We buy for a group of public power and water utilities. Their crews need a folding quadcopter with a stabilised camera for training, mapping and inspecting lines and dams, bought under one open tender.

1. Quantity: 1,000 aircraft a year.
2. Size class: 900 mm between diagonally opposite rotors.
3. Payload: 3 kg hung under the body, besides battery and camera. Ready to fly without payload, the aircraft weighs at most 6.12 kg.
4. Flight: full thrust of at least twice the loaded weight, and at least 18 minutes of loaded hover on 80% of a charge.
5. Battery: it flies on the splash-proof packs we already own: six cells, 22.2 V, 22 Ah, 2.49 kg, 200 x 90 x 62 mm, with a QS8 plug. Some are 5 mm longer or shorter, or 2 mm wider or higher. Crews swap them with bare hands.
6. Transport: folded, it fits a case with 500 x 500 x 550 mm of room. One person folds and unfolds it without tools, loose parts or unplugging.
7. Landing: it withstands 3 g at full load on level ground, time after time.
8. Camera: 4K, kept level, free of rotor shake. It looks straight down and 20 degrees up, 130 degrees to each side, and corrects 30 degrees of roll.
9. Weather: IP64, from -10 to 40 °C.
10. Repair: a blade is changed in the field with a hand key, and an arm or motor in our workshops without soldering. Screws and bearings are standard ones that any supplier can offer.
11. Price: middle of the market; the tender weighs price and spares together.
12. Bidders normally have, or buy in, machining, sheet metal, plastics and rubber moulding, casting, composites, printing, finishing, circuit boards and final assembly.

# The design

**Lifting 9 kg for 18 minutes**

1. **Loads.** 6.12 kg plus 3 kg is 9.12 kg, or 89.5 N: 22 N a rotor in hover. Twice the weight needs 45 N each; I design for 55 N. A 3 g landing shared by two skids puts about 134 N on each.

2. **Large, slow rotors.** Neighbouring rotors stand 636 mm apart (900/√2). Blades of 292 mm radius leave 52 mm between tips. Blades of 200 mm would need 46% more induced power, since it goes with 1/radius, and the battery is given.

3. **Direct drive.** A small fast motor with a reducer would save copper but add gears that wear in dust. I take a flat outrunner, 68 mm across, wound to 250 rpm/V (0.038 N m/A). Full thrust needs 1.5 N m, so 1.5/0.038 = 39.5 A, say 40 A. Two 688 bearings carry an 8 mm shaft, and an M4 end screw takes the thrust.

4. **Folding blades.** I estimate a pull of 870 N per blade at 4,600 rpm. The blade's eye has about 71 mm² beside its bore, so 12 MPa on average and perhaps 30 MPa at the edge. It turns on a bronze bush over a 7.95 mm pin milled in one with the hub. The pin alone, as a cantilever, sees 870 N x 4 mm / 46 mm³ = 75 MPa, against a yield of 276 MPa for 6061-T6. Spin tests with many starts must show that its sharp foot and the nylon eye last.

**Arms that fold and yet stay stiff**

5. **Fold downward.** Folding sideways, an arm 302 mm from pivot to rotor would run across its neighbour's root, only about 210 mm away. Folded down, the motor still ends 40 mm above the ground. Thrust also closes such a joint: 55 N x 302 mm = 16.6 N m presses the tube into a hood over it, with about 395 N at the hood's tip.

6. **Lock.** A side latch would leave play. A fluted sleeve screws over the hood and a wedge under the tube, and its cone draws both together. It stays on the arm when open, held by an O-ring. Two squeezed rubber washers brake the pivot with an estimated 1.3 N m; a 0.5 kg pod pulls with 1.5 N m, so a released arm sinks partway instead of dropping, and a hand pushes it down the rest.

7. **Tube and pod.** The arm is a 25 x 23 mm carbon tube. At the hood's mouth it carries 55 N x 260 mm / 435 mm³ = 33 MPa. Dog-point screws enter holes in the tube and keep the rotor upright. The pod is cast aluminium, because it grips the tube and takes heat from the speed controller.

**A body round a 2.5 kg pack**

8. **Frame.** Stacked carbon plates are light, but they make neither a sealed room nor a hinge. I use a moulded body with an aluminium frame inside: a 1 mm deck and 2 mm side links, 40 mm apart. An arm's 55 N x 337 mm = 18.5 N m becomes about 460 N in each. Metal posts between them keep the bolts' preload off the nylon.

9. **Battery bay.** The pack slides in from the rear on a flat floor. Foam pads above and at both ends take up the differences in height and length; 1.5 mm of play on each side takes those in width. Two captive thumb screws hold the door.

10. **Landing gear.** Four legs would put two beside the camera. One leg a side, at mid-length, stands behind it, and only the skids run past. Each skid lies 119 mm outboard of its socket: 134 N x 119 mm = 15.9 N m. Two aluminium arches over the battery carry this across, since the floor is only 2 mm nylon.

11. **Weather.** Deck, gasket, grommets and canopy close the electronics' room; a vent membrane lets the barometer follow outside air. Bay and pods drain, and the speed controllers are potted. In frost the aluminium bell shrinks inside its steel magnet ring, so the ring is bonded as well as pressed. Slots at the waist locate the canopy fore and aft; its other recesses let it grow.

**A level, quiet picture**

12. **Gimbal.** Two axes would leave the picture swinging in yaw, so there are three. Four silicone dampers of 0.6 N/mm carry 0.17 kg at 19 Hz; the rotors hover at 48 Hz, so about a fifth of their shake passes.

**Torque needed and given**

- Rotor: 0.6 N m in hover, or 0.65 at the real mass with 3 kg, against 0.7 rated, so the motor's heat is to be tested; 1.5 N m at full thrust against 1.5 peak.
- Tilt: 50 g, 5 mm off balance, is 0.0025 N m against 0.015.
- Roll: 90 g, 5 mm off balance, is 0.0044 N m against 0.03.
- Pan: about 0.007 N m with the aircraft leaning 30 degrees, against 0.03.
- Arm fold, lock and blade fold are moved by hand.

**Making 1,000 a year**

- PA6-GF30, injection moulded: chassis, tray, door, hinge parts, lock sleeves, pod covers, blades, tees. Ribs, hoods and twisted blades come free with the mould; walls stay thin and faces drafted. Pivots are reamed and the sleeve's thread is cut afterwards.
- PC-ABS, moulded: canopy, camera and gimbal covers. Clear PC: lamp lenses.
- A380, die-cast, then drilled and tapped: pods, clamp caps, leg sockets.
- 5052-H32 sheet, laser-cut: deck, links, shelf, arches and gimbal brackets; arches, pan arm and yoke are then bent.
- 6061-T6: motor bases and bells turned, hubs milled, propeller straps laser-cut. Shafts are 420 steel, hardened and ground.
- Foam: gasket die-cut, pads cut from sheet, feet pressed.
- Bought: carbon tubes, stators, magnet rings, bearings, speed controllers, avionics, camera, gimbal motors, plugs and screws.

**Leads**

- A QS8 inlet (110 A, 180 A peak) feeds a heavy-copper board; four motors peak at 160 A.
- Two power leads and a signal lead run inside each arm, with slack for the hinge under the deck. Their XT60 plug passes through tube, hinge and deck.
- Eight cores cross each gimbal joint through hollow shafts.

**Assembly**

1. Inserts, nose pads and antennas into the chassis, then links and arches.
2. Legs, gimbal and battery tray from below.
3. Each arm complete with pod and propeller, laid in from above and screwed from below.
4. Deck, grommets, power board, plugs, shelf and avionics.
5. Gasket and canopy, then pack, plug and door.

**Service**

- Two M4 bolts free the strap, and either blade lifts off its pin; two new bolts with a nylon patch, packed with each spare blade, take their place.
- Four screws beside the pod's cover and three bullet plugs under it free a motor.
- An arm is unplugged under the canopy and leaves at its pivot bolt.

**Check against the brief**

- Quantity and processes: met, since no mould or die makes more than 4,000 pieces a year besides spares, and bidders have or buy in every process above.
- 900 mm diagonal: met.
- Mass of 6.12 kg: missed. My sum of the pieces is about 6.77 kg, 11% over. Shedding 0.65 kg, 15% of all but the pack, and whatever fuses and seals add, means lighter mouldings and castings, since the motors have no torque to spare; failing that, I must ask the buyer whether 6.77 kg and those additions will do.
- Payload of 3 kg: the links are laid out for 30 N, but have strength for the 88 N of a 3 g landing. If two of the four nuts take it all, each link sees 44 N x 62 mm / 4 / 13.3 mm³ = 51 MPa between its bolts, a quarter of yield; this is to be tested in the drop test. Within 9.12 kg at take-off only about 2.4 kg remains. Missed at that mass.
- Thrust: 220 N is 2.5 times the planned weight and 2.3 times the real one with 3 kg. Met by calculation at 22.2 V; on a nearly empty pack, whose voltage sags, it is to be tested.
- Hover: 22 Ah x 0.8 / 45 A = 23 minutes, about 21 at the real mass. To be tested.
- Battery sizes: met. The widest pack, 92 mm, has 93 mm between the guides; the highest passes 3 mm below the top of the tail opening; the end pads stay squeezed by 2 to 12 mm in all. Bare-hand swap: to be tested, since the plug has only about 14 mm of finger room on each side.
- Folded size: met, about 355 x 440 x 471 mm with blades folded along the arms, in a room of 500 x 500 x 550 mm.
- Folding without tools, loose parts or unplugging: met, since the sleeves stay on the arms and the leads' loops pay out. Whether one person's hands tighten the sleeves enough is to be tested.
- Landing: to be drop-tested, over and over to show fatigue. The extra mass raises the load from 134 to 144 N a side. In arches of 2 mm sheet I estimate 100 MPa in the feet at 130 N, so 111 MPa at 144 N, with peaks near yield at the nuts. The arches are therefore of 2.5 mm sheet, which brings the feet's bending stress to (2/2.5)² x 111 = 71 MPa; the peaks should fall with it.
- Camera: 4K met by the bought module; ranges met with up to 30 degrees of lean, with pan ±150, roll ±35, tilt 120 down and 55 up. Tilt stops at 90 and 25 would do only in level hover, since a leaning aircraft uses up some of the tilt, and its roll becomes tilt when the camera looks to the side: 90 + 30 = 120 down, 20 + 30 = 50 up. To the side leg and skid enter the picture, looking up the front blades. Shake is to be tested.
- IP64: missed for the whole aircraft, since the slotted bay, the pods and the gimbal are not dust-tight; bay and pods rely on splash-proof packs and potting. Drains and the nose's two ports must close, the bay's slots take vent membranes so that the barometer still follows outside air, door, pods and gimbal gain seals, the open motors gain coated windings and sealed bearings, and the arm roots gain boots that move with the sliding leads; the pack's heat, the barometer's lag and the gimbal's friction are then to be tested. For the electronics' room it is to be tested.
- Temperature: to be tested, at 40 °C for the motors' heat and at -10 °C for flight time, since a cold pack gives less.
- Repair without soldering, standard screws and bearings: met, with plugs on the arm's and motor's leads, catalogue screws, and 688 and 684 bearings. Blade change with a hand key alone: met, since the new bolts' nylon patch locks them at once; plain bolts would also need thread locker and time for it to set.
- Price: not costed; aircraft and spares must both be priced before the tender.

Still open: the motor rails have no fuse, which would stop a rotor in flight. But a shorted arm can burn and has lost its rotor anyway, so each needs a fuse that passes 40 A and opens only at a short: missed. Its kind and place are to be worked out, since a blown one must be changed without soldering, and only 18 mm lie between power board and shelf. The model below has neither the lower mass nor the fuses and seals yet; all three hold up its release. The blades' shoulders are 6.3 mm solid, so first shots must be cut open for voids. The toolmaker must watch steep shut-offs and a 0.2 mm sliver at the sleeve's mouth.

design.py (build123d, millimetres) builds the pieces and their assembly, and ends with product, the parts list, where each made piece names the folder of its shop programs. Its other words: bodies: what moves as one, the first standing still; joins: how the copies of a body hold; joints: a tree, each at 0 in the pose drawn; stops: copies that meet at the end of a range; cables: drawn only; order: each copy with the way it comes from, and how far; show: about six seconds of the product at work; carries: the load of its use; yearly: how many are made in a year; spec: the ratings, loads, sizes and flows of such a product; drives: what moves each axis; tools: tool points with their payload; balances: it walks, flies, swims or balances. Part 1 of 3:

FILE: design.py
"""Folding 900 mm quadcopter with a gimbal camera. The nose points to -x, the left side to -y."""
import functools
import math

from build123d import *


# Layout
DIAGONAL = 900
ARM_Z = 388
ARMS = {"front left": 225, "rear right": 45, "front right": 135, "rear left": 315}  # the first two rotors turn anticlockwise
FACE_R = 133  # from the centre to the corner faces, where the arms begin
DRAFT = 0.6
M2_FREE, M3_FREE, M4_FREE = 2.4, 3.4, 4.5
CLINCH_NUTS = {3: (4.2, 6.3, 1.5), 4: (5.4, 7.9, 2)}  # thread: shank, body, height

# Chassis
WALL = 2
SEAM_Z, CREASE_Z, FLOOR_Z, KEEL_Z, NOSE_Z = 406, 386, 361, 334, 310
CREASE_X, END_SLOPE = 150.5, 0.325  # nose and tail lean in below the crease
PLAN = ((151, 51), (113, 75), (75, 113), 101, 51)  # nose corner, both ends of a corner face, waist, tail corner
HULL = {SEAM_Z: PLAN,
        CREASE_Z: ((CREASE_X, 50.5), (112.5, 74.5), (75, 112), 100, 50.7),
        366: ((144, 47), (111.5, 74.5), (77, 109), 96, 50.4),
        FLOOR_Z: ((142.4, 46.5), (109, 74), (76.5, 106.5), 92.5, 50.3)}
KEEL = {FLOOR_Z: (46.5, (109, 74), 60, (109, 74), 50.3),  # nose corner, front shoulder, flank, rear shoulder, tail corner
        346: (45.5, (104, 63), 57.5, (114, 62), 50),
        KEEL_Z: (45, (100, 58), 56, (120, 56.5), 49.8)}
NOSE = {KEEL_Z: (45, (100, 58), 56, 55), 322: (44.7, (97.5, 56), 55.3, 55.3), NOSE_Z: (44.4, (96, 55), 54.7, 55.6)}  # nose corner, shoulder, flank, back
FLANK_X = 84
PANEL_TOP, PANEL_DEPTH, PANEL_FADE, PANEL_HALF = 369, 4.5, 316, (20, 31)  # sunk panel in the nose
CANOPY_SCREWS = [(x, side * y) for x, y in ((-126, 59), (0, 94), (126, 59)) for side in (-1, 1)]
BOSS_D, INSERT_D, INSERT_L = 10, 4, 5
SPIGOT_D, SPIGOT_PLAY, SPIGOT_DEPTH, SPIGOT_HOLE = 6.4, 0.6, 1, 3.9  # the play lets canopy and chassis grow apart
SCALLOPS = [(x, y) for x in (-19, 19) for y in (-99, 99)]
PORT_AT, PORT_D = (-119.5, 327.5), 4  # a port in each cheek of the nose
DRAIN_X = -116
BAY_HALF, BAY_TOP = 46.7, 385.5  # battery opening in the tail
PLUG_WAY_HALF, PLUG_WAY_TOP = 32, 401.5  # it rises round the battery plug, with room for a finger on each side
DOOR_SCREWS, DOOR_INSERT_X = [(y, 393.5) for y in (-39, 39)], 146
RIB_Y, RIB_TOP, RIB_T = 35, 356, 2.2  # two ribs in the nose back the battery's pads and carry the antennas
HEAD_WAY, NOSE_WAY, NOSE_WAY_X = 8.5, 15, -96  # floor holes for the frame bolts' heads and the gimbal's plug

# Canopy
SKIN, GASKET_T, GASKET_GAP, GASKET_W, RIM_Z = 1.7, 1.5, 1, 7.8, 416.5
VAULT = ((0, 465.5, (34, 463.5), (72, 440), 421), (40, 461.5, (37, 459), (74, 438), 419),  # x, crown, shoulder, flank, skirt
         (80, 451, (45, 447.5), (80, 429.5), 413), (118, 436, (58, 429.5), (90, 414), 404), (156, 415, (70, 409), (96, 399), 393))
SHELF_W, SHELF_Z, RIM_FALL = 27, 427.5, 0.012  # the rim falls toward the tail
BROW_Y, BROW_R, BROW_Z, BROW_LEAN = 78, 108, 428, 30  # the arch over each side
HUMP = ((-126, 16), (-80, 35), (-26, 22))
HUMP_FOOT = ((23, 418, 0.25), (15, 424.5, 0.25), (10.6, 432.7, 0.25))  # spread, height at the front, slope
HUMP_TOP = ((4.8, 455, 0.095), (3, 459, 0.095), (-1, 461.5, 0.095))
HUMP_STEP = (9.8, 433, 0.25)
SPINE, SPINE_FLANK = ((-56, 466, 20), (-26, 470.4, 21.5), (2, 468, 25), (38, 459.5, 29)), (14, 12)  # x, top, half width; run and fall of its flanks
SCREW_SEAT_Z, WELL_D, WELL_BORE = 410, 10.4, 6.6

# Battery bay
BATTERY = (200, 90, 62)  # the bay takes packs 5 longer or shorter, and 2 wider or higher
BATTERY_X, BATTERY_PLAY = 10, 1.5
TRAY_Z, TRAY_FRONT, TRAY_HALF, TRAY_WALL = 316, -54.5, 55.5, 2.2
SLOT_X, SLOT_PITCH, SLOT_COUNT, SLOT_SIZE = -37, 13.5, 12, (6, 9)
TRAY_SCREWS = [(SLOT_X + SLOT_PITCH * k, side * 51) for k in (-0.8, 4.5, 11.55) for side in (-1, 1)]
TRAY_SEAT_Z = 331
ROOF_PAD, ROOF_RAMP, ROOF_SQUEEZE, ROOF_PADS = (26, 12), (12, 8), 3, [(x, y) for x in (-58, 58) for y in (-30, 30)]
END_PAD, END_PAD_Z, NOSE_PAD_L, END_SQUEEZE = (16, 24), 338, 20, 3.5
PULL_W, PULL_T, PULL_LOOP = 20, 0.8, (17, 16)  # the pull strap, and how far behind and above the pack's corner its loop stands
DOOR_T, DOOR_TOP, DOOR_RIB, TONGUE_Y, TONGUE_W = 2, 404, (22, 5), 26, 20

# Inner frame and boards
LINK_T, DECK_T, SHELF_T, DECK_INSET = 2, 1, 1.5, 3.6
FRAME_POST = (7, 40)
ARCH_X, ARCH_T, ARCH_BEND, ARCH_LEG, ARCH_DEPTH, ARCH_CORNER = 33, 2.5, 2.5, (60, 90), 18, 12
ARCH_FOOT_X, ARCH_FLANGE_X = 14.5, 16
ARCH_SCREWS = [(22.5, y) for y in (-76, -38, 0, 38, 76)]
BOARD_SIZE, BOARD_CORNER_R, BOARD_T, BOARD_LIFT = 96, 50, 2, 5
BOARD_SCREWS = [(0, -42), (0, 42), (-42, 0), ARCH_SCREWS[2]]
BOARD_INLET, BOARD_INLET_D, LOOM_AT, RADIO_FEED_AT, GIMBAL_FEED_AT = (41, 7), 4.6, (-34, 0), (0, 31), (-42, -11)
SIGNAL_R, SIGNAL_SIDES = 38, (13.5, 13.5, -13.5, -13.5)
POSTS, POST_H = [(x, y) for x in (-62, 62) for y in (-16, 16)], 25
LEAD_WAY, ARM_WAY_R, DECK_WAY_X = 18, 88, -100  # an XT60 plug passes, and a split grommet closes the hole
ARM_LEADS = ((0, 2.2, 3.4), (0, -2.2, 3.4), (3.6, 0, 1.8))  # place in the grommet, diameter: plus, minus, throttle
NOSE_LEADS = ((0, 0, 3), (0, -4.5, 1.2), (0, 4.5, 1.2))  # gimbal, antennas
MAIN_LEAD_D, MAIN_WAY, MAIN_WAY_X = 6.5, 10, 42.5
BREATHER_AT, BREATHER_HOLE, BREATHER = (-100, 40), 12, (20, 0.3)  # a membrane on the deck lets outside pressure into the sealed room, for the barometer
INLET_X, INLET_Z, QS8_SIZE, QS8_PITCH, QS8_NOSE = 116, 393, (28, 35, 16), 17, 11  # the inlet's mouth faces the door
INLET_SCREWS = [(x, y) for x in (-24, -4) for y in (-22, 22)]
GNSS_X, CONTROLLER_X, RECEIVER_X = -87, -5, 44
ANTENNA, ANTENNA_AT = (12, 28, 1), (-116, 338)
PAYLOAD_NUTS = [(x, y) for x in (-45, 45) for y in (-72, 72)]
OUTLET_R, PLUG_SIZE, XT60_PITCH = 42, (16, 15.6, 8), 7.2

# Arm hinge, x from the corner face
TUBE_D, TUBE_BORE = 25, 23
ROOT_LOW, ROOT_TOP, NOTCH_HALF = -23, 18, 18.5
TANG_BOLTS, TANG_BOSS = [(x, y) for x in (-28, -12) for y in (-13, 13)], 11
BLOCK_L, HOOD_END, HOOD_R, HOOD_TIP_R, HOOD_TAPER = 23, 57, 15.5, 14.8, 6.5
PIVOT_X, PIVOT_Z, PIVOT_HALF, STOP_X = 15, -12, 16.5, 9
PIVOT_CORE, PIVOT_HOLE, BARREL_R, BARREL_HALF, BRAKE_T = 3.6, 4.03, 5.5, 11.1, 2  # two rubber washers, squeezed a fifth, brake the fold with about 1.3 N m
WIRE_WAY, KNUCKLE_BORE, KNUCKLE_FLAT = (11, 19), 19.6, -8.4  # an XT60 plug passes through both on edge
LEAD, RIDGE_X, RIDGES, RIDGE_R = 6, 29, 4, 16.8
SLEEVE_X, SLEEVE_L, SLEEVE_R, FLUTES = 24.8, 38, 19.8, 12
SLEEVE_BORE, GROOVE_D, GROOVE_W, RELIEF, RELIEF_BEVEL, LIP_BORE = 31.3, 34.1, 3.15, (24.9, 28.3), 1.8, 25.15
LIP_L, CORD, CORD_GROOVE = 3.8, 1.5, (27.5, 2)  # an O-ring in the lip drags on the tube
NECK_L, NECK_D, PLUG_L, PLUG_D = 18, 24.7, 34, 22.85
TUBE_PINS, TUBE_PIN_D, TUBE_PIN_HOLE, TUBE_PIN_L = (41, 48), 3, 3.1, 6
WEDGE_X, WEDGE_HALF, WEDGE_PARTING, CONE_SQUEEZE = 36.5, 9, -10.5, 0.02  # the sleeve is drawn tightened on hood and wedge
FOLD, UNLOCK = 90, 6.25 * 360

# Pod, x from the rotor axis
ROTOR_X = DIAGONAL / 2 - FACE_R
CLAMP_X, CLAMP_R, CLAMP_GAP, LUG_H = (-86, -44), 16, 0.6, 8
FINGER_PITCH, FINGER_REACH = 7.2, 21.2
CLAMP_SCREWS = [(x, y) for x in (-78, -53) for y in (-17.3, 17.3)]
DOG_X, DOG_BOSS, DOG_D, DOG_L, DOG_HOLE = -65.5, (9, 17), 2.5, 2.25, 2.55  # dog-point screws clock pods and legs on their tubes
CLAMP_RELIEF = (7, 16, 1.4)  # from and to, each side of the dog screws, and depth
FAIRING = ((-44, 16.3, 0.3, 16.3, 15.8), (-39, 17, 4, 17, 16.2), (-34, 18.2, 9.5, 18.6, 16.9), (-28, 20, 14, 19.5, 18), (-22, 20.8, 14, 19.5, 18.6))  # x, half width, its height, top, half width below
POD_LOW, POD_ROOF, DECK_Z, CUP_WIDEST, CUP_TOP = -17, 10.8, 13, 14, 20
POD_END, POD_HALF, POD_WALL = 33, 17.8, 1.5
MOTOR_SCREWS = [(x, y) for x in (-15, 15) for y in (-22, 22)]
POST_LOW = -8
COVER_SCREWS = [(x, y) for x in (-37, 20) for y in (-12.6, 12.6)]
COVER_LOW, CHIN_X, CHIN = -21, 12, ((-24, 0.1), (-27.5, 2.4), (-30, 6.5))  # chin: height, inset
POD_DRAIN_X, POD_DRAIN_D = CHIN_X + 8, 3  # rain that follows the phase leads in leaves through the chin
LENS_Z, LENS_W, LENS_H = -10, 11, 24
PHASE_X, PHASE_HOLE = -20, 9.6
CONTROLLER_SPAN, BULLET_AT, BULLET_PITCH, BULLET = (-13, 16.5), (2, -12), 6, (3.5, 7, 11)  # bullet: pin, its length, the sleeve's length

# Motor
MOTOR_D, BELL_TOP = 68, 35
BASE_D, BASE_T, BOSS_TOP, STATOR_SEAT = 60, 4.5, 29.5, 20
STATOR_D, STATOR_Z, SLOTS, POLES = 60.4, (20.5, 28.5), 24, 28
RING_Z, RING_BORE, RING_TIGHT = (20.6, 33.5), 65, 0.06
RING_BOND, RING_BOND_L = 0.05, 1.6  # a bond line ahead of the press land; its retaining compound holds the ring when frost slackens the fit
SHAFT_D, BEARING_D, BEARING_W, BEARING_Z = 8, 16, 5, (14.5, 23.5)
SHAFT_HEAD, SHAFT_PLAY, SHAFT_TIGHT, SHAFT_HOLE, PILOT_D = (10.95, 2), 0.01, 0.03, (10, 13), 11
SPACER, BOND_GAP = (15.8, 13.5), 0.02
BELL_LOW, BELL_RECESS, BELL_DISH = 30, (12, 30.5, 2.4), (16, 31.5, 0.8)  # inner and outer radius, depth
VENTS, VENT_R, VENT_W = 18, (22.5, 27), 4
BASE_WINDOW_R, BASE_WINDOW_D = 20.5, 16

# Propeller
PIVOT_R, HUB_T, HUB_W, WASHER_T, STRAP_T = 25, 5, 17, 0.5, 3  # the hub's ledge holds a folded blade's trailing edge clear of the bell
ROOT_T, ROOT_R, BLADE_BUSH, BLADE_PIN_D = 7, 11, (8, 10), 7.95  # the eye bears 870 N at 4,600 rpm with about 30 MPa
ROOT_PAD = (11.5, 25, 6.5, 4.2)  # from, to, half width, height
ROOT_SLOTS, ROOT_SLOT = (-5, 0, 5), (10.2, 21, 1.8, 1)  # they core the neck from below: from, to, width, top
EYE_GROOVE = (7, 8.5, 2.8)  # it cores both faces of the eye to an I section: radii and web
GATE_TAB = 0.3  # low enough for the gate's vestige to pass the hub's block
WAVE_GAP = 0.7  # room of the wave washer that keeps a blade's friction
HUB_SCREW_X, HUB_SEAT, HUB_POCKET, BLADE_FOLD, BLADE_NECK = 8.5, 2.2, 6, 100, 12
STRAP, STRAP_SLOT = ((10, 7), (17, 10), (30, 10), (34, 5)), (32, 7)
BLADE = ((44, 11.8, -16.5, 8, 5.4, -1.2), (58, 13, -28, 16, 4.4, 0.4), (100, 15, -25.5, 16, 3.7, 0.3), (150, 14, -21.5, 15, 3, 0.2),  # radius, leading and trailing edge, twist, thickness, lift
         (200, 12, -19, 13.5, 2.5, 0), (250, 8, -17, 11, 2, -0.2), (277, 4.5, -16, 9.5, 1.7, -0.3), (292, -1, -15.5, 9, 1.4, -0.4))

# Landing gear
SKID_Y, FOOT_D, FOOT_L, SKID_HALF, SKID_D, SKID_BORE, SPLAY = 204, 32, 40, 157, 20, 18, 19
TEE_HALF, TEE_H, TEE_WALL, TEE_GAP, LEG_START = 36, 39, 3, 0.5, 11
TEE_SCREWS = {(0, 0): 12.5, (0, 30): 15, (-20.5, 18): 5.5, (20.5, 18): 5.5}  # place: height of the seat
SOCKET_L, SOCKET_STOP, SOCKET_WAY, FLANGE_T, PINCH_R, PINCH_HALF = 39, 7, 21, 5.5, 19.3, 5.3
PINCH_SCREWS, LEG_DOG = (17, 30), 31
FLANGE_SCREWS = [(x, y) for x in (-21.5, 21.5) for y in (-17, -3.5)]

# Gimbal
PAN_X, CAMERA_X, CAMERA_Z = -82, -95, 238
DAMPERS, DAMPER_H, DAMPER_D, DAMPER_NECK, DAMPER_LIP = [(x, y) for x in (-19, 19) for y in (-24, 24)], 10, 12, 5, 1.2
DAMPER_SLACK, GIMBAL_PLUG, GIMBAL_PLUG_X = 1.4, (4.2, 13, 6), -10.5
MOUNT_T, DRIVER_H, GIMBAL_MOTOR, TILT_MOTOR, GIMBAL_SCREW = 2, 8.5, (26, 14), (25, 9), 7.5
PAN_RANGE, ROLL_RANGE, TILT_RANGE = (-150, 150), (-35, 35), (-120, 55)  # the tilt has 30 degrees to spare each way for a leaning aircraft
OVERTRAVEL, STOP_PIN_R, STOP_PIN_D = 3, 10.8, 1.4  # a pin in each motor runs in a groove that ends just past the range
PAN_ARM_T, PAN_ARM_W, PAN_ARM_BEND = 4, 12, 10
YOKE_T, YOKE_W, YOKE_BEND, YOKE_X, EAR_D = 2.5, 14, 8, 30, 26
COVER_WALL, COVER_DUCT = 1.2, 1.8
CAMERA_HALF, CAMERA_SPLIT, CAMERA_BACK, CAMERA_FACE, CAMERA_WALL = 21, -12, 19, -19, 1.6
BEZEL, BEZEL_W, BEZEL_T = (34, 37, 8), 2.2, 1.5
CAMERA_WINDOW, MODULE_L, LENSES = (24, 29), 15, ((-7.5, 12), (6.5, 11))  # lenses: below the middle, diameter
SENSOR_AT, SENSOR_D = (8.5, 9), 2.4
TRUNNION_D, IDLER_BEARING, LEAD_HOLE, KEY_HOLE = 3.9, (4, 9, 4), 5, 4
IDLER_BORE, IDLER_FLOAT = 11, 1  # the idler bearing sits in a soft bush that slides in a plain bore

# Worked out
LINK_Z = FLOOR_Z + WALL
LINK_TOP = LINK_Z + LINK_T
FRAME_Z = LINK_TOP + FRAME_POST[1]
TANG_TOP = FRAME_Z - ARM_Z
BOARD_Z = FRAME_Z + DECK_T + BOARD_LIFT
SHELF_PLATE_Z = FRAME_Z + DECK_T + POST_H
BATTERY_Z = TRAY_Z + TRAY_WALL
BATTERY_FRONT, BATTERY_BACK, BATTERY_TOP = BATTERY_X - BATTERY[0] / 2, BATTERY_X + BATTERY[0] / 2, BATTERY_Z + BATTERY[2]
RIB_END = BATTERY_FRONT + END_SQUEEZE - NOSE_PAD_L
IDLER_L = TILT_MOTOR[1] - IDLER_FLOAT
TUBE_X = (PIVOT_X + NECK_L, ROTOR_X + CLAMP_X[1] - 0.5)
CORD_Z = SLEEVE_L - LIP_L / 2
BLADE_Z = BELL_TOP + HUB_T + WASHER_T + ROOT_T / 2
STRAP_Z = BLADE_Z + ROOT_T / 2 + WASHER_T + WAVE_GAP
LEG_L = (FLOOR_Z - FOOT_D / 2) / math.cos(math.radians(SPLAY))
SOCKET_Y = SKID_Y - LEG_L * math.sin(math.radians(SPLAY))
MOUNT_Z = NOSE_Z - DAMPER_H - MOUNT_T
PAN_ARM_Z = MOUNT_Z - DRIVER_H - GIMBAL_MOTOR[1]
ROLL_X = CAMERA_X + YOKE_X + YOKE_T + GIMBAL_MOTOR[1]
GIMBAL_HOLES = ((-GIMBAL_SCREW, M2_FREE), (0, LEAD_HOLE), (GIMBAL_SCREW, M2_FREE))
EAR_Y = CAMERA_HALF + TILT_MOTOR[1]
CUT = Mode.SUBTRACT
SIDE = Plane((0, 0, 0), x_dir=(1, 0, 0), z_dir=(0, 1, 0))  # its y points down
ALONG_ARM = Plane((0, 0, 0), x_dir=(0, 0, 1), z_dir=(1, 0, 0))


# Sketch helpers
def tan(degrees):
    return math.tan(math.radians(degrees))


def polar(r, degrees, across=0):
    c, s = math.cos(math.radians(degrees)), math.sin(math.radians(degrees))
    return r * c - across * s, r * s + across * c


def level(z):
    return Plane.XY.offset(z)


def outline(points, radii=0, plane=Plane.XY):
    """A closed sketch through points, each corner rounded by its radius."""
    points = [Vector(*p) for p in points]
    radii = radii if isinstance(radii, (list, tuple)) else [radii] * len(points)
    edges, corners = [], []
    for before, p, after, r in zip(points[-1:] + points, points, points[1:] + points[:1], radii):
        u, v = (before - p).normalized(), (after - p).normalized()
        half = math.radians(u.get_angle(v)) / 2
        back = r / math.tan(half)
        corners.append((p + u * back, p + (u + v).normalized() * (r / math.sin(half) - r), p + v * back) if r else (p,))
    for corner, following in zip(corners, corners[1:] + corners[:1]):
        if len(corner) > 1:
            edges.append(Edge.make_three_point_arc(*corner))
        if (following[0] - corner[-1]).length > 1e-6:
            edges.append(Edge.make_line(corner[-1], following[0]))
    return plane * Face(Wire(edges))


def inset(points, by):
    """The corners of an anticlockwise polygon whose sides are moved inward."""
    points, moved = [Vector(*p) for p in points], []
    for before, p, after in zip(points[-1:] + points, points, points[1:] + points[:1]):
        m, n = (Vector(0, 0, 1).cross(side.normalized()) for side in (p - before, after - p))
        moved.append(tuple(p + (m + n) * (by / (1 + m.dot(n))))[:2])
    return moved


def both_sides(half):
    return [(x, -y) for x, y in half] + list(reversed(half))


def oblong(x0, x1, y0, y1):
    return [(x0, y0), (x1, y0), (x1, y1), (x0, y1)]


def ruled(*sketches):
    return Solid.make_loft([s.outer_wire() for s in sketches], ruled=True)


def drafted(points, z0, z1, radii=0, draft=DRAFT, plane=Plane.XY):
    """A prism of full size at z0 that narrows toward z1."""
    return ruled(outline(points, radii, plane.offset(z0)), outline(inset(points, abs(z1 - z0) * tan(draft)), radii, plane.offset(z1)))


def parted(points, z0, z1, radii=0):
    """A prism with draft both ways from z = 0."""
    return ruled(*(outline(inset(points, abs(z) * tan(DRAFT)), radii, level(z)) for z in (z0, 0, z1)))


def peg(at, d, z0, z1, draft=DRAFT, plane=Plane.XY):
    """A round boss or core pin of diameter d at z0 that narrows toward z1."""
    foot = Plane(plane.from_local_coords((*at, z0)), z_dir=plane.z_dir * (z1 - z0))
    high = abs(z1 - z0)
    return Solid.make_cone(d / 2, d / 2 - high * tan(draft), high, foot) if draft else Solid.make_cylinder(d / 2, high, foot)


def bore(at, d, z0, z1, plane=Plane.XY):
    return peg(at, d, z0, z1, 0, plane)


def turned(profile, axis=Axis.Z, radii=0):
    """A body of revolution from (radius, length) corners."""
    return revolve(outline(profile, radii, Plane.XZ) if axis == Axis.Z else outline([(z, r) for r, z in profile], radii), axis, mode=Mode.PRIVATE)


# Chassis
def end_x(z):
    return CREASE_X - (CREASE_Z - z) * END_SLOPE


def hull_corners(row):
    (ax, ay), (bx, by), (cx, cy), waist, tail = row
    return both_sides([(-ax, ay), (-bx, by), (-cx, cy), (0, waist), (cx, cy), (bx, by), (ax, tail)])


def hull_sketch(row, z, by=0):
    edge = max(3 - by, 0.8)
    return outline(inset(hull_corners(row), by), [edge, 0, edge, 0, edge, 0, edge] * 2, level(z))


@functools.cache
def hull(wall=0):
    """Hull, keel and nose as one body; with a wall, the room inside."""
    lifted = lambda z: z + wall * (1 if z in (SEAM_Z, FLOOR_Z, KEEL_Z, NOSE_Z) else 0.3)
    edge = max(3 - wall, 0.8)
    with BuildPart() as body:
        add(ruled(*(hull_sketch(row, lifted(z), wall) for z, row in HULL.items())))
        keel = []
        for z, (nose, (fx, fy), flank, (rx, ry), tail) in KEEL.items():
            x = HULL[z][0][0] if z in HULL else end_x(z)
            corners = both_sides([(-x, nose), (-fx, fy), (-FLANK_X, flank), (FLANK_X, flank), (rx, ry), (x, tail)])
            keel.append(outline(inset(corners, wall), [edge, 0, 0, 0, 0, edge] * 2, level(lifted(z))))
        add(ruled(*keel))
        chin = []
        for z, (nose, (fx, fy), flank, back) in NOSE.items():
            corners = both_sides([(-end_x(z), nose), (-fx, fy), (-FLANK_X, flank), (-back, flank)])
            chin.append(outline(inset(corners, wall), [edge, 0, 0, 0, 0, 0, 0, edge], level(lifted(z))))
        add(ruled(*chin))
        # sunk panel
        top, fade = Vector(PANEL_DEPTH - end_x(PANEL_TOP), 0, PANEL_TOP), Vector(-end_x(PANEL_FADE), 0, PANEL_FADE)
        floor = Plane(top, x_dir=(0, -1, 0), z_dir=Vector(0, -1, 0).cross(top - fade)).offset(-wall)
        low = NOSE_Z - PANEL_TOP - 5
        panel = inset([(-PANEL_HALF[1], low), (PANEL_HALF[1], low), (PANEL_HALF[0], 0), (-PANEL_HALF[0], 0)], -0.4 * wall)
        add(ruled(outline(panel, 3, floor), outline(inset(panel, -8), 11, floor.offset(8))), mode=CUT)
    return body.part


def frame_bolts():
    return [polar(FACE_R + x, angle, y) for angle in ARMS.values() for x, y in TANG_BOLTS]


def leg_bolts():
    return [(side * x, side * (SOCKET_Y + y)) for side in (1, -1) for x, y in FLANGE_SCREWS]


def root_notches():
    notch = drafted(oblong(FACE_R - 6, FACE_R + 3, -NOTCH_HALF - 0.65, NOTCH_HALF + 0.65), SEAM_Z + 1, ARM_Z + ROOT_LOW - 0.1)
    return [notch.rotate(Axis.Z, angle) for angle in ARMS.values()]


def bay_openings():
    """Where the battery passes: the tail, its step for the plug, and the keel's floor with the back of the nose."""
    return [drafted(oblong(120, 160, -BAY_HALF - 0.6, BAY_HALF + 0.6), KEEL_Z - 1, BAY_TOP),
            drafted(oblong(135, 159, -PLUG_WAY_HALF, PLUG_WAY_HALF), BAY_TOP - 1, PLUG_WAY_TOP),
            drafted(oblong(-58.5, 125, -BAY_HALF - 0.6, BAY_HALF + 0.6), KEEL_Z + WALL + 1, BATTERY_Z - PULL_T - 0.4)]


def make_chassis():
    with BuildPart() as inside:  # bosses and ribs
        add([peg(at, BOSS_D, SEAM_Z, KEEL_Z, -DRAFT) for at in CANOPY_SCREWS])
        add([peg(at, 7, KEEL_Z + 11, KEEL_Z, -DRAFT) for at in TRAY_SCREWS])
        add([peg(at, 8, CREASE_Z, FLOOR_Z, -DRAFT) for at in SCALLOPS])
        for y in (-RIB_Y, RIB_Y):
            add(drafted(oblong(-145, RIB_END - 1, y - RIB_T / 2, y + RIB_T / 2), NOSE_Z, RIB_TOP))
            add(drafted(oblong(RIB_END + 0.3 - RIB_T, RIB_END + 0.3, y - END_PAD[0] / 2, y + END_PAD[0] / 2), NOSE_Z, RIB_TOP))
        add([drafted(oblong(DOOR_INSERT_X - INSERT_L - 3, 153, y - 4, y + 4), BAY_TOP, z + 4.5) for y, z in DOOR_SCREWS])
        add(hull(WALL / 2), mode=Mode.INTERSECT)
    with BuildPart() as chassis:
        add(hull())
        add(hull(WALL), mode=CUT)
        add(inside.part)
        add(root_notches() + bay_openings(), mode=CUT)
        # canopy inserts, their bosses cored from below
        with BuildSketch(level(SEAM_Z)):  # the slots at the waist locate the canopy, the other recesses leave it free
            with Locations([at for at in CANOPY_SCREWS if not at[0]]):
                SlotOverall(SPIGOT_D + 2 * SPIGOT_PLAY, SPIGOT_D + 0.2, rotation=90)
            with Locations([at for at in CANOPY_SCREWS if at[0]]):
                Circle(SPIGOT_D / 2 + SPIGOT_PLAY)
        extrude(amount=-SPIGOT_DEPTH, mode=CUT)
        add([bore(at, INSERT_D, SEAM_Z - SPIGOT_DEPTH - INSERT_L - 1.5, SEAM_Z) for at in CANOPY_SCREWS], mode=CUT)
        add([peg(at, 5.9, KEEL_Z - 1, SEAM_Z - 11) for at in CANOPY_SCREWS], mode=CUT)
        add([peg(at, 4.4, FLOOR_Z - 1, CREASE_Z - 5) for at in SCALLOPS], mode=CUT)
        add([bore(at, HEAD_WAY, FLOOR_Z, LINK_Z) for at in frame_bolts()], mode=CUT)
        add([bore(at, M4_FREE, FLOOR_Z, LINK_Z) for at in leg_bolts() + PAYLOAD_NUTS], mode=CUT)
        add([bore(at, 2.4, KEEL_Z, KEEL_Z + 9) for at in TRAY_SCREWS], mode=CUT)
        add([bore((PAN_X + x, y), DAMPER_NECK, NOSE_Z, NOSE_Z + WALL) for x, y in DAMPERS], mode=CUT)
        add([bore((x, 0), d, NOSE_Z, NOSE_Z + WALL) for x, d in ((NOSE_WAY_X, NOSE_WAY), (DRAIN_X, 3))], mode=CUT)
        add([bore(at, d, x, 152, Plane.YZ) for at in DOOR_SCREWS for d, x in ((INSERT_D, DOOR_INSERT_X - INSERT_L - 1.5), (INSERT_D + 0.6, DOOR_INSERT_X))], mode=CUT)
        add([bore(PORT_AT, PORT_D, side * 43, side * 53, Plane.XZ) for side in (-1, 1)], mode=CUT)
    return chassis.part


# Canopy
def vault_section(x, crown, shoulder, flank, skirt, wall):
    """A crowned spine, a soft shoulder and a hollow flank."""
    corners = [(122, skirt), flank, shoulder, (0, crown)]
    points = [Vector(x, y, z - wall * 1.12) for y, z in corners + [(-y, z) for y, z in corners[-2::-1]]]
    edges, last = [], points[0]
    for before, p, after, back in zip(points, points[1:], points[2:], (14, 4, 24, 4, 14)):
        a, b = (p + (q - p).normalized() * back for q in (before, after))
        edges += [Edge.make_line(last, a), Edge.make_bezier(a, p, b)]
        last = b
    rest = [last, points[-1], Vector(x, -122, 380), Vector(x, 122, 380), points[0]]
    return Wire(edges + [Edge.make_line(a, b) for a, b in zip(rest, rest[1:])])


def sloped(z, slope):
    return Plane((0, 0, z), x_dir=(1, 0, slope), z_dir=(-slope, 0, 1))


def hump_section(spread, z, slope, wall):
    corners = inset(both_sides(HUMP), wall * 0.9 - spread)
    front = HUMP[0][0] - spread
    plane = sloped(z - wall * (0.6 if spread > 0 else 1) - front * slope, slope)
    return outline([(x * math.hypot(1, slope), y) for x, y in corners], 8 + spread - wall, plane)


def spine_section(x, top, half, wall):
    run, fall = SPINE_FLANK
    corners = inset([(half + run, top - fall), (half, top), (-half, top), (-half - run, top - fall), (-half - run, top - 30), (half + run, top - 30)], wall)
    return outline(corners, [0, 8 - wall, 8 - wall, 0, 0, 0], Plane.YZ.offset(x)).outer_wire()


@functools.cache
def canopy_body(wall=0):
    foot = SEAM_Z + GASKET_GAP - wall
    with BuildPart() as body:
        rows = [(-x, *rest) for x, *rest in VAULT[:0:-1]] + list(VAULT)
        add(Solid.make_loft([vault_section(*row, wall) for row in rows]))
        add([peg((0, side * (BROW_Y + BROW_R)), 2 * (BROW_R + wall - 12 * tan(BROW_LEAN)), BROW_Z - 12, BROW_Z + 30, -BROW_LEAN) for side in (-1, 1)], mode=CUT)
        shelf = lambda by, z: outline(inset(hull_corners(PLAN), by), 0, sloped(z - 1.07 * wall, -RIM_FALL))
        add(ruled(shelf(-3, foot - 5), shelf(-3, RIM_Z - 0.8), shelf(SHELF_W, SHELF_Z), shelf(SHELF_W + 8, SHELF_Z + 2)))
        # antenna hump
        low, high = ([hump_section(*row, wall) for row in rows] for rows in (HUMP_FOOT, HUMP_TOP))
        add(ruled(low[0].translate((0, 0, -12)), low[0]))
        add([Solid.make_loft([s.outer_wire() for s in blend]) for blend in (low, high)])
        add(ruled(low[-1], hump_section(*HUMP_STEP, wall), high[0]))
        add(Solid.make_loft([spine_section(*row, wall) for row in SPINE]))  # it fades into the crown
        # upright rim, bevelled where the roof stands higher
        rim = lambda z, by: sloped(z, -RIM_FALL) * hull_sketch(PLAN, 0, by)
        add(ruled(hull_sketch(PLAN, foot, wall), rim(RIM_Z - 0.4 * wall, wall + 0.3), rim(RIM_Z + 60, wall + 30)), mode=Mode.INTERSECT)
    return body.part


def make_canopy():
    foot = SEAM_Z + GASKET_GAP
    with BuildPart() as wells:
        add([peg(at, WELL_D, foot, RIM_Z + 20, -DRAFT) for at in CANOPY_SCREWS])
        add(canopy_body(SKIN / 2), mode=Mode.INTERSECT)
    with BuildPart() as canopy:
        add(canopy_body())
        add(canopy_body(SKIN), mode=CUT)
        add(wells.part)
        add([peg(at, SPIGOT_D, foot, SEAM_Z - SPIGOT_DEPTH, 3) for at in CANOPY_SCREWS])  # spigots set the gasket's squeeze
        add([peg(at, WELL_BORE, SCREW_SEAT_Z, RIM_Z + 25, -DRAFT) for at in CANOPY_SCREWS], mode=CUT)
        add([bore(at, SPIGOT_HOLE, SEAM_Z - SPIGOT_DEPTH, SCREW_SEAT_Z) for at in CANOPY_SCREWS], mode=CUT)
    return canopy.part


def make_gasket():  # stuck to the deck's edge and squeezed under the canopy's rim
    with BuildPart() as gasket:
        with BuildSketch():
            add(hull_sketch(PLAN, 0, 0.2))
            with BuildSketch(mode=CUT):
                add(hull_sketch(PLAN, 0, GASKET_W))
                with Locations(CANOPY_SCREWS):
                    Circle(BOSS_D / 2 + GASKET_W - DECK_INSET, mode=CUT)
            with Locations(CANOPY_SCREWS):
                Circle(SPIGOT_D / 2 + 0.1, mode=CUT)
        extrude(amount=GASKET_T)
    return gasket.part


# Battery bay
def tray_body(wall=0):
    half = [(TRAY_FRONT - 3 * bool(wall), TRAY_HALF - wall), (120, TRAY_HALF - wall), (end_x(KEEL_Z), 50 - wall)]
    half += [(end_x(KEEL_Z) + 5, 50 - wall)] * bool(wall)
    top = both_sides(half)
    return ruled(outline(top, 0, level(KEEL_Z + wall)), outline(inset(top, 0.4), 0, level(TRAY_Z + wall)))


def tray_slots():
    return [(SLOT_X + SLOT_PITCH * k, TRAY_Z + 10.5) for k in range(SLOT_COUNT)]


def make_battery_tray():
    with BuildPart() as tray:
        add(tray_body())
        add(tray_body(TRAY_WALL), mode=CUT)
        add([peg(at, 7.6, KEEL_Z, TRAY_Z + 1, -DRAFT) for at in TRAY_SCREWS])
        with BuildSketch(Plane.XZ):
            with Locations(tray_slots()):
                RectangleRounded(*SLOT_SIZE, 1)
        extrude(amount=TRAY_HALF + 1, both=True, mode=CUT)
        for x, _ in tray_slots()[1:-1:2]:  # ribs guide the battery
            add([drafted(oblong(x + 5.8, x + 7.7, *sorted((side * (BATTERY[1] / 2 + BATTERY_PLAY), side * 54))), TRAY_Z + 1, KEEL_Z - 0.5) for side in (-1, 1)])
        add([peg(at, 5.9, TRAY_SEAT_Z, TRAY_Z - 1, -DRAFT) for at in TRAY_SCREWS], mode=CUT)
        add([bore(at, 3.2, TRAY_SEAT_Z, KEEL_Z) for at in TRAY_SCREWS], mode=CUT)
        add(drafted(oblong(TRAY_FRONT - 1, 140, -PULL_W / 2 - 1.5, PULL_W / 2 + 1.5), BATTERY_Z, BATTERY_Z - PULL_T - 0.1, draft=30), mode=CUT)  # for the pull strap
        x = end_x(TRAY_Z)  # slots for the door's tongues
        add([drafted(oblong(x - 0.2, x + DOOR_T + 1.1, y - TONGUE_W / 2 - 0.3, y + TONGUE_W / 2 + 0.3), TRAY_Z + TRAY_WALL, TRAY_Z, draft=0) for y in (-TONGUE_Y, TONGUE_Y)], mode=CUT)
    return tray.part


def door_profile(low, inner=0.1, outer=DOOR_T, top=DOOR_TOP):
    way = [(end_x(low), low), (CREASE_X, CREASE_Z), (CREASE_X + (top - CREASE_Z) * 0.025, top)]
    return [(x + outer, z) for x, z in way] + [(x + inner, z) for x, z in way[::-1]]


def door_moulding():
    sill = BATTERY_Z + 0.1
    with BuildPart() as door:
        extrude(outline(door_profile(sill), 0, Plane.XZ), amount=BAY_HALF + 2.5, both=True)
        add([drafted(oblong(120, 140, side * 46.9, side * 60)[::side], sill - 1, KEEL_Z + 0.1 + 4, draft=0) for side in (-1, 1)], mode=CUT)
        for y in (-TONGUE_Y, TONGUE_Y):
            tongue = [(end_x(z) + by, z) for z, by in ((TRAY_Z + 0.2, 0.1), (TRAY_Z + 0.2, DOOR_T), (sill, DOOR_T), (sill, 0.1))]
            extrude(outline(tongue, 0, Plane.XZ.offset(-y)), amount=TONGUE_W / 2, both=True)
        with BuildPart(mode=Mode.PRIVATE) as ribs:
            add([drafted(oblong(y - 0.9, y + 0.9, sill + 3, BAY_TOP - 6), CREASE_X, 120, plane=Plane.YZ) for y in (-DOOR_RIB[0], DOOR_RIB[0])])
            extrude(outline(door_profile(sill, -DOOR_RIB[1], 1), 0, Plane.XZ), amount=BAY_HALF, both=True, mode=Mode.INTERSECT)
        add(ribs.part)
    return door.part


def make_battery_door():
    with BuildPart() as door:
        add(door_moulding())
        add([bore(at, 3, 149, 156, Plane.YZ) for at in DOOR_SCREWS], mode=CUT)  # tapped, so that the waisted screws stay in the door
    return door.part


def make_nose_pad():
    with BuildPart() as pad:
        with BuildSketch():
            RectangleRounded(*END_PAD, 2)
        extrude(amount=NOSE_PAD_L)
    return pad.part


def make_door_pad():  # its slanted end is stuck to the door
    low, high = (END_PAD_Z + side * END_PAD[1] / 2 for side in (-1, 1))
    back = lambda z: end_x(z) + 0.1 - BATTERY_BACK
    with BuildPart() as pad:
        extrude(outline([(-END_SQUEEZE, low - END_PAD_Z), (back(low), low - END_PAD_Z), (back(high), high - END_PAD_Z), (-END_SQUEEZE, high - END_PAD_Z)], [2, 0, 0, 2]), amount=END_PAD[0])
    return pad.part


def make_roof_pad():  # its ramp faces the door
    half, high = ROOF_PAD[0] / 2, FRAME_Z - BATTERY_TOP + ROOF_SQUEEZE
    with BuildPart() as pad:
        extrude(outline([(-half, -high), (half - ROOF_RAMP[0], -high), (half, ROOF_RAMP[1] - high), (half, 0), (-half, 0)], [2, 4, 2, 0, 0]), amount=ROOF_PAD[1])
    return pad.part


# Inner frame
def make_side_link():  # ties two arm roots and a leg together
    half = [polar(r, 45, across) for r, across in ((98, -19), (126.3, -19), (126.3, 19))] + [(46, 87.5)]
    with BuildPart() as link:
        with BuildSketch():
            add(outline(half + [(-x, y) for x, y in half[::-1]] + [(-74, 62), (74, 62)], 3))
            with Locations([at for at in frame_bolts() + leg_bolts() if at[1] > 0]):
                Circle(M4_FREE / 2, mode=CUT)
            with Locations([at for at in PAYLOAD_NUTS if at[1] > 0]):
                Circle(CLINCH_NUTS[4][0] / 2, mode=CUT)
        extrude(amount=LINK_T)
    return link.part


def make_leg_arch():  # a channel over the battery, which takes the legs' and arms' moments from one side to the other
    t, high, inner, outer = ARCH_T, FRAME_POST[1], *ARCH_LEG
    with BuildPart() as arch:
        section = [(ARCH_FOOT_X, 0), (ARCH_X, 0), (ARCH_X, high), (ARCH_FLANGE_X, high), (ARCH_FLANGE_X, high - t), (ARCH_X - t, high - t), (ARCH_X - t, t), (ARCH_FOOT_X, t)]
        extrude(outline(section, [0, ARCH_BEND + t, ARCH_BEND + t, 0, 0, ARCH_BEND, ARCH_BEND, 0], Plane.XZ), amount=outer, both=True)
        extrude(outline(oblong(-inner, inner, -1, high - ARCH_DEPTH), [0, 0, ARCH_CORNER, ARCH_CORNER], Plane.YZ), amount=ARCH_X + 1, mode=CUT)
        add([bore(at, CLINCH_NUTS[4][0], 0, t) for at in leg_bolts() if at[0] > 0], mode=CUT)
        add([bore(at, CLINCH_NUTS[3][0], high - t, high) for at in ARCH_SCREWS], mode=CUT)
    return arch.part


def arch_screws():
    return [(side * x, side * y) for side in (1, -1) for x, y in ARCH_SCREWS]


def make_deck():  # top plate of the frame, and floor of the sealed room under the canopy
    with BuildPart() as deck:
        with BuildSketch():
            add(outline(inset(hull_corners(PLAN), DECK_INSET), [2, 0, 2, 0, 2, 0, 2] * 2))
            with Locations(CANOPY_SCREWS):
                Circle(BOSS_D / 2 + 0.7, mode=CUT)
            with Locations(frame_bolts()):
                Circle(M4_FREE / 2, mode=CUT)
            with Locations(POSTS + arch_screws() + [(INLET_X + x, y) for x, y in INLET_SCREWS]):
                Circle(M3_FREE / 2, mode=CUT)
            with Locations(BOARD_SCREWS[:3]):
                Circle(CLINCH_NUTS[3][0] / 2, mode=CUT)
            with Locations([polar(ARM_WAY_R, angle) for angle in ARMS.values()] + [(DECK_WAY_X, 0)]):
                Circle(LEAD_WAY / 2, mode=CUT)
            with Locations([(MAIN_WAY_X, side * BOARD_INLET[1]) for side in (-1, 1)]):
                Circle(MAIN_WAY / 2, mode=CUT)
            with Locations(BREATHER_AT):
                Circle(BREATHER_HOLE / 2, mode=CUT)
        extrude(amount=DECK_T)
    return deck.part


def make_avionics_shelf():
    with BuildPart() as shelf:
        with BuildSketch():
            add(outline(oblong(GNSS_X - 19, 68, -22, 22), 6))
            with Locations(POSTS):
                Circle(M3_FREE / 2, mode=CUT)
            with Locations((-44, 0)):
                RectangleRounded(22, 26, 5, mode=CUT)
        extrude(amount=SHELF_T)
    return shelf.part


def board_corners():
    cut = BOARD_CORNER_R * math.sqrt(2) - BOARD_SIZE / 2
    return both_sides([(-BOARD_SIZE / 2, cut), (-cut, BOARD_SIZE / 2), (cut, BOARD_SIZE / 2), (BOARD_SIZE / 2, cut)])


def make_power_board():
    with BuildPart() as board:
        with BuildSketch():
            add(outline(board_corners()))
            with Locations(BOARD_SCREWS):
                Circle(3.2 / 2, mode=CUT)
            with Locations([(BOARD_INLET[0], side * BOARD_INLET[1]) for side in (-1, 1)]):  # battery leads
                Circle(BOARD_INLET_D / 2, mode=CUT)
            with Locations([polar(OUTLET_R - PLUG_SIZE[0] / 2, angle, side * XT60_PITCH / 2) for angle in ARMS.values() for side in (-1, 1)]):  # pins of the XT60 outlets
                Circle(2.7 / 2, mode=CUT)
        extrude(amount=BOARD_T)
    return board.part


# Arm hinge
def helical(section, x, start, sweep_angle):
    """A (length, radius) section swept along the right-hand lock thread, which passes the top at x."""
    path = Edge.make_helix(LEAD, LEAD * sweep_angle / 360, HOOD_R)
    coil = Solid.sweep(outline([(r, z) for z, r in section], 0, Plane.XZ), Wire([path]), is_frenet=True)
    return coil.rotate(Axis.Z, start).translate((0, 0, x + LEAD * start / 360))


def block_section(x, half, top, corner):
    side = [(half - 0.4, ROOT_LOW), (half, 0), (half - 0.3, top)]
    return outline(side + [(-y, z) for y, z in side[::-1]], [3, 0, corner, corner, 0, 3], Plane.YZ.offset(x))

def root_pockets():
    """The pockets between the ribs on both sides of the root."""
    with BuildSketch() as panes:
        add(outline([(2.4, -19), (8.6, -19), (20.8, -12), (20.8, 13.5), (2.4, 14.5)]))
        with Locations((7.4, 0), (14.2, 10)):
            Rectangle(1.8, 42, mode=CUT)
        Rectangle(50, 1.8, mode=CUT)
        with Locations((PIVOT_X, PIVOT_Z)):
            Circle(5.4, mode=CUT)
            Rectangle(1.6, 26, rotation=33, mode=CUT)
    with BuildPart() as pockets:
        for pane in panes.faces():
            if pane.area > 8:
                extrude(Plane.XZ.offset(-21) * pane, amount=12, dir=(0, -1, 0), taper=DRAFT)
        add(bore((0, 0), 2 * HOOD_R - 0.4, STOP_X - 2.3, BLOCK_L, Plane.YZ), mode=CUT)
        add(drafted(oblong(STOP_X - 2.3, BLOCK_L, 0, HOOD_R - 0.1), ROOT_LOW, 0, draft=0), mode=CUT)
        mirror(about=Plane.XZ)
        add(bore((PIVOT_X, -PIVOT_Z), 8.4, PIVOT_HALF, 21, SIDE))
        with BuildSketch(Plane.XZ.offset(PIVOT_HALF)):  # holds the pivot nut
            with Locations((PIVOT_X, PIVOT_Z)):
                RegularPolygon(7.2 / 2, 6, major_radius=False)
        extrude(amount=21 - PIVOT_HALF)
    return pockets.part


def root_mouth():
    """The room under the hood in which the arm swings."""
    r = TUBE_D / 2 + 0.05
    with BuildPart() as mouth:
        with BuildSketch(Plane.YZ):
            with BuildLine():
                Polyline((r, 0), (r + 0.25, -24), (-r - 0.25, -24), (-r, 0))
                ThreePointArc((-r, 0), (0, TUBE_D / 2), (r, 0))
            make_face()
        extrude(amount=HOOD_END + 1)
        split(bisect_by=Plane((STOP_X, 0, PIVOT_Z), z_dir=(1, 0, -tan(DRAFT))))
    return mouth.part


def root_ways():
    """The wire way, and a pocket above and below it, all open toward the chassis."""
    wide, tall = (size / 2 for size in WIRE_WAY)
    pockets = [drafted(oblong(-6.5, 6.5, low, high), -4, STOP_X - 2.5, 1, plane=Plane.YZ) for low, high in ((ROOT_LOW + 2.5, -tall - 2.2), (tall + 2, ROOT_TOP - 3.6))]
    return [drafted(oblong(-wide, wide, -tall, tall), -4, STOP_X + 1, 3.5, plane=Plane.YZ), *pockets]


def root_moulding():
    with BuildPart() as root:
        # ribbed block
        add(ruled(block_section(0, 20, ROOT_TOP - 0.3, 4), block_section(BLOCK_L + 1, 17.6, 16.8, 9)))
        extrude(outline([(0.1, 0), (0.35, ROOT_LOW), (STOP_X + 1, ROOT_LOW), (18, -19), (BLOCK_L - 0.15, -13.5), (BLOCK_L, 0), (BLOCK_L - 0.2, 19), (0.3, 19)], 0, Plane.XZ),
                amount=25, both=True, mode=Mode.INTERSECT)
        # hood with its share of the lock thread
        with BuildPart() as hood:
            add(turned([(0, BLOCK_L - 1), (HOOD_R, BLOCK_L - 1), (HOOD_R, HOOD_END - HOOD_TAPER), (HOOD_TIP_R, HOOD_END - 0.1), (0, HOOD_END + 1)], Axis.X))
            extrude(outline([(0, -7.3), (HOOD_END - HOOD_TAPER, -7.3), (HOOD_END + 2, -5), (HOOD_END + 2, 20), (0, 20)], 0, Plane.XZ), amount=20, both=True, mode=Mode.INTERSECT)
        with BuildPart() as ridges:
            section = [(-1.45, HOOD_R - 0.5), (-0.95, RIDGE_R), (0.95, RIDGE_R), (1.45, HOOD_R - 0.5)]
            add([ALONG_ARM * helical(section, RIDGE_X + LEAD * k, -65, 130) for k in range(RIDGES)])
            add(drafted(oblong(0, 70, -13, 13), 5, 20, draft=15), mode=Mode.INTERSECT)
        # tang between deck and side link
        add(parted(oblong(-3.2, 1, -NOTCH_HALF, NOTCH_HALF), ROOT_LOW, ROOT_TOP))
        add([parted(oblong(TANG_BOLTS[0][0], -1, y - 1.4, y + 1.4), ROOT_LOW, TANG_TOP) for _, y in TANG_BOLTS[:2]])
        add([peg(at, TANG_BOSS, 0, z) for at in TANG_BOLTS for z in (ROOT_LOW, TANG_TOP)])
        add([peg(at, FRAME_POST[0] - 0.8, 0, z, -DRAFT) for at in TANG_BOLTS for z in (ROOT_LOW, TANG_TOP)], mode=CUT)
        add(drafted(oblong(4, 15, -5, 5), ROOT_TOP + 1, ROOT_TOP - 2, 1.5, 3), mode=CUT)  # sunk panel on top
        add(root_mouth(), mode=CUT)
        add(root_pockets(), mode=CUT)
        add(root_ways(), mode=CUT)
        add(bore((PIVOT_X, -PIVOT_Z), PIVOT_CORE, -20, 20, SIDE), mode=CUT)
    return root.part


def make_arm_root():
    with BuildPart() as root:
        add(root_moulding())
        add([bore(at, FRAME_POST[0], ROOT_LOW, TANG_TOP) for at in TANG_BOLTS], mode=CUT)  # metal posts take the bolts' preload
        add(bore((PIVOT_X, -PIVOT_Z), PIVOT_HOLE, -20, 20, SIDE), mode=CUT)
    return root.part


def knuckle_bore():
    """The way for the leads and their plug, flat where it passes the pivot."""
    start, end = -BARREL_R - 0.5, NECK_L + PLUG_L
    with BuildPart() as way:
        add(peg((0, 0), KNUCKLE_BORE, start, end, plane=Plane.YZ))
        add(drafted(oblong(-12, 12, KNUCKLE_FLAT, 12), start, end, plane=Plane.YZ), mode=Mode.INTERSECT)
    return way.part


def knuckle_moulding():
    end, r = NECK_L + PLUG_L, BARREL_R
    barrel = [(-r, PIVOT_Z - r), (7.7, PIVOT_Z - (PIVOT_X - STOP_X) - 0.09), (7.7, -3), (0.4, -3), (0.4, PIVOT_Z + r), (-r, PIVOT_Z + r)]  # its toe stops the fold
    with BuildPart() as knuckle:
        add([drafted(barrel, 0, side * BARREL_HALF, [r - 0.4, 0.4, 0, 0, 0, r - 0.4], plane=Plane.XZ) for side in (-1, 1)])
        add(turned([(0, 0), (NECK_D / 2, 0), (NECK_D / 2, NECK_L), (PLUG_D / 2, NECK_L), (PLUG_D / 2, end - 1), (PLUG_D / 2 - 0.8, end), (0, end)], Axis.X))
        add(knuckle_bore(), mode=CUT)
        add([drafted(oblong(4.2, 6, PIVOT_Z - 4.2, PIVOT_Z + 1), side * BARREL_HALF, side * 1.5, 0.6, plane=Plane.XZ) for side in (-1, 1)], mode=CUT)  # cores the toe
        add([peg((0, -PIVOT_Z), PIVOT_CORE, side * BARREL_HALF, 0, plane=SIDE) for side in (-1, 1)], mode=CUT)
    return knuckle.part


def make_arm_knuckle():
    """The moving hinge half: a barrel on the pivot bolt, and a plug that is bonded and pinned in the tube."""
    with BuildPart() as knuckle:
        add(knuckle_moulding())
        add(bore((0, -PIVOT_Z), PIVOT_HOLE, -BARREL_HALF, BARREL_HALF, SIDE), mode=CUT)
        add([bore((x - PIVOT_X, 0), TUBE_PIN_HOLE, -TUBE_D / 2, 0) for x in TUBE_PINS], mode=CUT)
    return knuckle.part


def make_arm_wedge():  # completes the hood's cone under the tube, so that the sleeve presses the arm up into the hood
    r, tip = TUBE_D / 2 + BOND_GAP, HOOD_END - 0.1
    with BuildPart() as wedge:
        add(turned([(r, WEDGE_X), (HOOD_R, WEDGE_X), (HOOD_R, HOOD_END - HOOD_TAPER), (HOOD_TIP_R, tip), (r, tip)], Axis.X))
        add(parted(oblong(WEDGE_X + 0.1, tip - 0.1, -WEDGE_HALF, WEDGE_HALF), -6, 3).translate((0, 0, WEDGE_PARTING)), mode=Mode.INTERSECT)
        add([bore((x, 0), TUBE_PIN_HOLE, -HOOD_R - 1, 0) for x in TUBE_PINS], mode=CUT)
    return wedge.part


def sleeve_blank():
    nose, lip, rough = SLEEVE_L - 7, SLEEVE_L - LIP_L, LIP_BORE / 2 - 0.25
    with BuildPart() as sleeve:
        add(turned([(0, 0), (SLEEVE_R + 0.5, 0), (SLEEVE_R + 0.4, 2), (SLEEVE_R, 2.4), (SLEEVE_R - 0.35, nose), (16.3, SLEEVE_L), (0, SLEEVE_L)]))
        flute = ruled(*(outline([(r, -w), (r + 3, -w - 2), (r + 3, w + 2), (r, w)], 0, level(z)) for z, r, w in ((2.4, SLEEVE_R - 1, 0.7), (SLEEVE_L, SLEEVE_R - 1.5, 1))))
        with PolarLocations(0, FLUTES, 180 / FLUTES):
            add(flute, mode=CUT)
        add(turned([(0, 0), (SLEEVE_BORE / 2 - 0.15, 0), (SLEEVE_BORE / 2 - 0.5, RELIEF[0]), (HOOD_TIP_R - 0.5, lip - 0.3), (rough, lip - 0.3), (rough - 0.1, SLEEVE_L), (0, SLEEVE_L)]), mode=CUT)
    return sleeve.part


def sleeve_bore():
    """(radius, length) from the mouth. Its cone closes on the wedge and the hood, 1.8 mm before the mouth would meet the block."""
    tip, lip, slope = HOOD_END - 0.1 - SLEEVE_X, SLEEVE_L - LIP_L, (HOOD_R - HOOD_TIP_R) / (HOOD_TAPER - 0.1)
    r, seat = SLEEVE_BORE / 2, HOOD_TIP_R - CONE_SQUEEZE
    return [(r + 0.5, 0), (r, 0.5), (r, tip - (r - seat) / slope), (seat - (lip - tip) * slope, lip), (LIP_BORE / 2, lip), (LIP_BORE / 2, SLEEVE_L)]


def make_lock_sleeve():  # its thread is chased after moulding
    with BuildPart() as sleeve:
        add(sleeve_blank())
        add(turned([(0, 0), *sleeve_bore(), (0, sleeve_bore()[-1][1])]), mode=CUT)
        groove = [(-GROOVE_W / 2, 15), (-GROOVE_W / 2, GROOVE_D / 2), (GROOVE_W / 2, GROOVE_D / 2), (GROOVE_W / 2, 15)]
        for k in range(-1, RIDGES + 1):
            add(helical(groove, RIDGE_X - SLEEVE_X + LEAD * k, -180, 360 if k < RIDGES else 80), mode=CUT)
        r = GROOVE_D / 2 + 0.1  # the relief's flank is bevelled, so the thread runs out blunt
        add(turned([(0, RELIEF[0] - RELIEF_BEVEL), (r - RELIEF_BEVEL, RELIEF[0] - RELIEF_BEVEL), (r, RELIEF[0]), (r, RELIEF[1]), (0, RELIEF[1])]), mode=CUT)
        add(bore((0, 0), CORD_GROOVE[0], CORD_Z - CORD_GROOVE[1] / 2, CORD_Z + CORD_GROOVE[1] / 2), mode=CUT)
    return sleeve.part


# Pod
def clamp_reliefs():
    """Two pockets in the clamp's bore, between the lands that grip."""
    near, far, deep = CLAMP_RELIEF
    with BuildPart() as reliefs:
        add([drafted(oblong(*sorted((DOG_X + side * near, DOG_X + side * far)), -10, 10), 5, CLAMP_R, draft=5) for side in (-1, 1)])
        add(bore((0, 0), TUBE_D + 2 * deep, *CLAMP_X, Plane.YZ), mode=Mode.INTERSECT)
    return reliefs.part


def half_clamp(x1):
    """The upper half of the tube clamp, with its lugs and fingers."""
    x0, low = CLAMP_X[0], CLAMP_GAP / 2
    with BuildPart() as clamp:
        add(turned([(0, x0 - 2), (CLAMP_R - 0.5, x0), (CLAMP_R, x0 + 0.7), (CLAMP_R, x1 - 0.3), (0, x1 + 1.5)], Axis.X))
        split(bisect_by=level(low))
        add([peg(at, 7.6, low, LUG_H, 2) for at in CLAMP_SCREWS])
        add([drafted(oblong(x - 2, x + 2, -FINGER_REACH, FINGER_REACH), low, LUG_H - 1, 1, 2) for x in (DOG_X - FINGER_PITCH / 2, DOG_X + FINGER_PITCH / 2)])
        add(bore((0, 0), TUBE_D, x0 - 3, x1 + 2, Plane.YZ), mode=CUT)
        add(clamp_reliefs(), mode=CUT)
    return clamp.part


def fairing_section(x, half, mid, top, below):
    lean = tan(2) * ((x == FAIRING[0][0]) - (x == FAIRING[-1][0]))
    at = lambda y, z: Vector(x + lean * (mid - z), y, z)
    arch = [at(half * math.cos(k * math.pi / 12), mid + (top - mid) * math.sin(k * math.pi / 12)) for k in range(13)]
    rest = [arch[-1], at(-below, POD_LOW), at(below, POD_LOW), arch[0]]
    return Wire([Edge.make_spline(arch, parameters=list(range(13))), *(Edge.make_line(a, b) for a, b in zip(rest, rest[1:]))])


def pod_plan(z, by=0, back=-26):
    shrink = (CUP_WIDEST - z) * tan(1.2) + by
    return outline(oblong(back + by, POD_END - shrink, shrink - POD_HALF, POD_HALF - shrink), [1.5, 10 - by, 10 - by, 1.5], level(z))


def lens_window(play=0.1):
    half, high = LENS_W / 2 + play, LENS_H / 2 + play
    return outline(oblong(-half, half, LENS_Z - high, LENS_Z + high), half - 0.01, Plane.YZ.offset(POD_END - 5.5))


def pod_room():
    with BuildPart() as room:
        add(ruled(pod_plan(POD_LOW - 1, POD_WALL, -43), pod_plan(POD_ROOF, POD_WALL + 1.1, -43)))
        add(drafted(oblong(-40.2, -33.8, -6.5, 6.5), POD_ROOF, DECK_Z + 0.6, 2, 5))  # cores the fairing
        for x, y in COVER_SCREWS:  # bosses stand against the walls
            boss = oblong(x - (9 if x < 0 else 2.6), x + 2.6, *sorted((y * 0.815, y * 1.6)))
            add(drafted(boss, POD_LOW - 1, POD_ROOF + 1, 2, -1), mode=CUT)
    return room.part
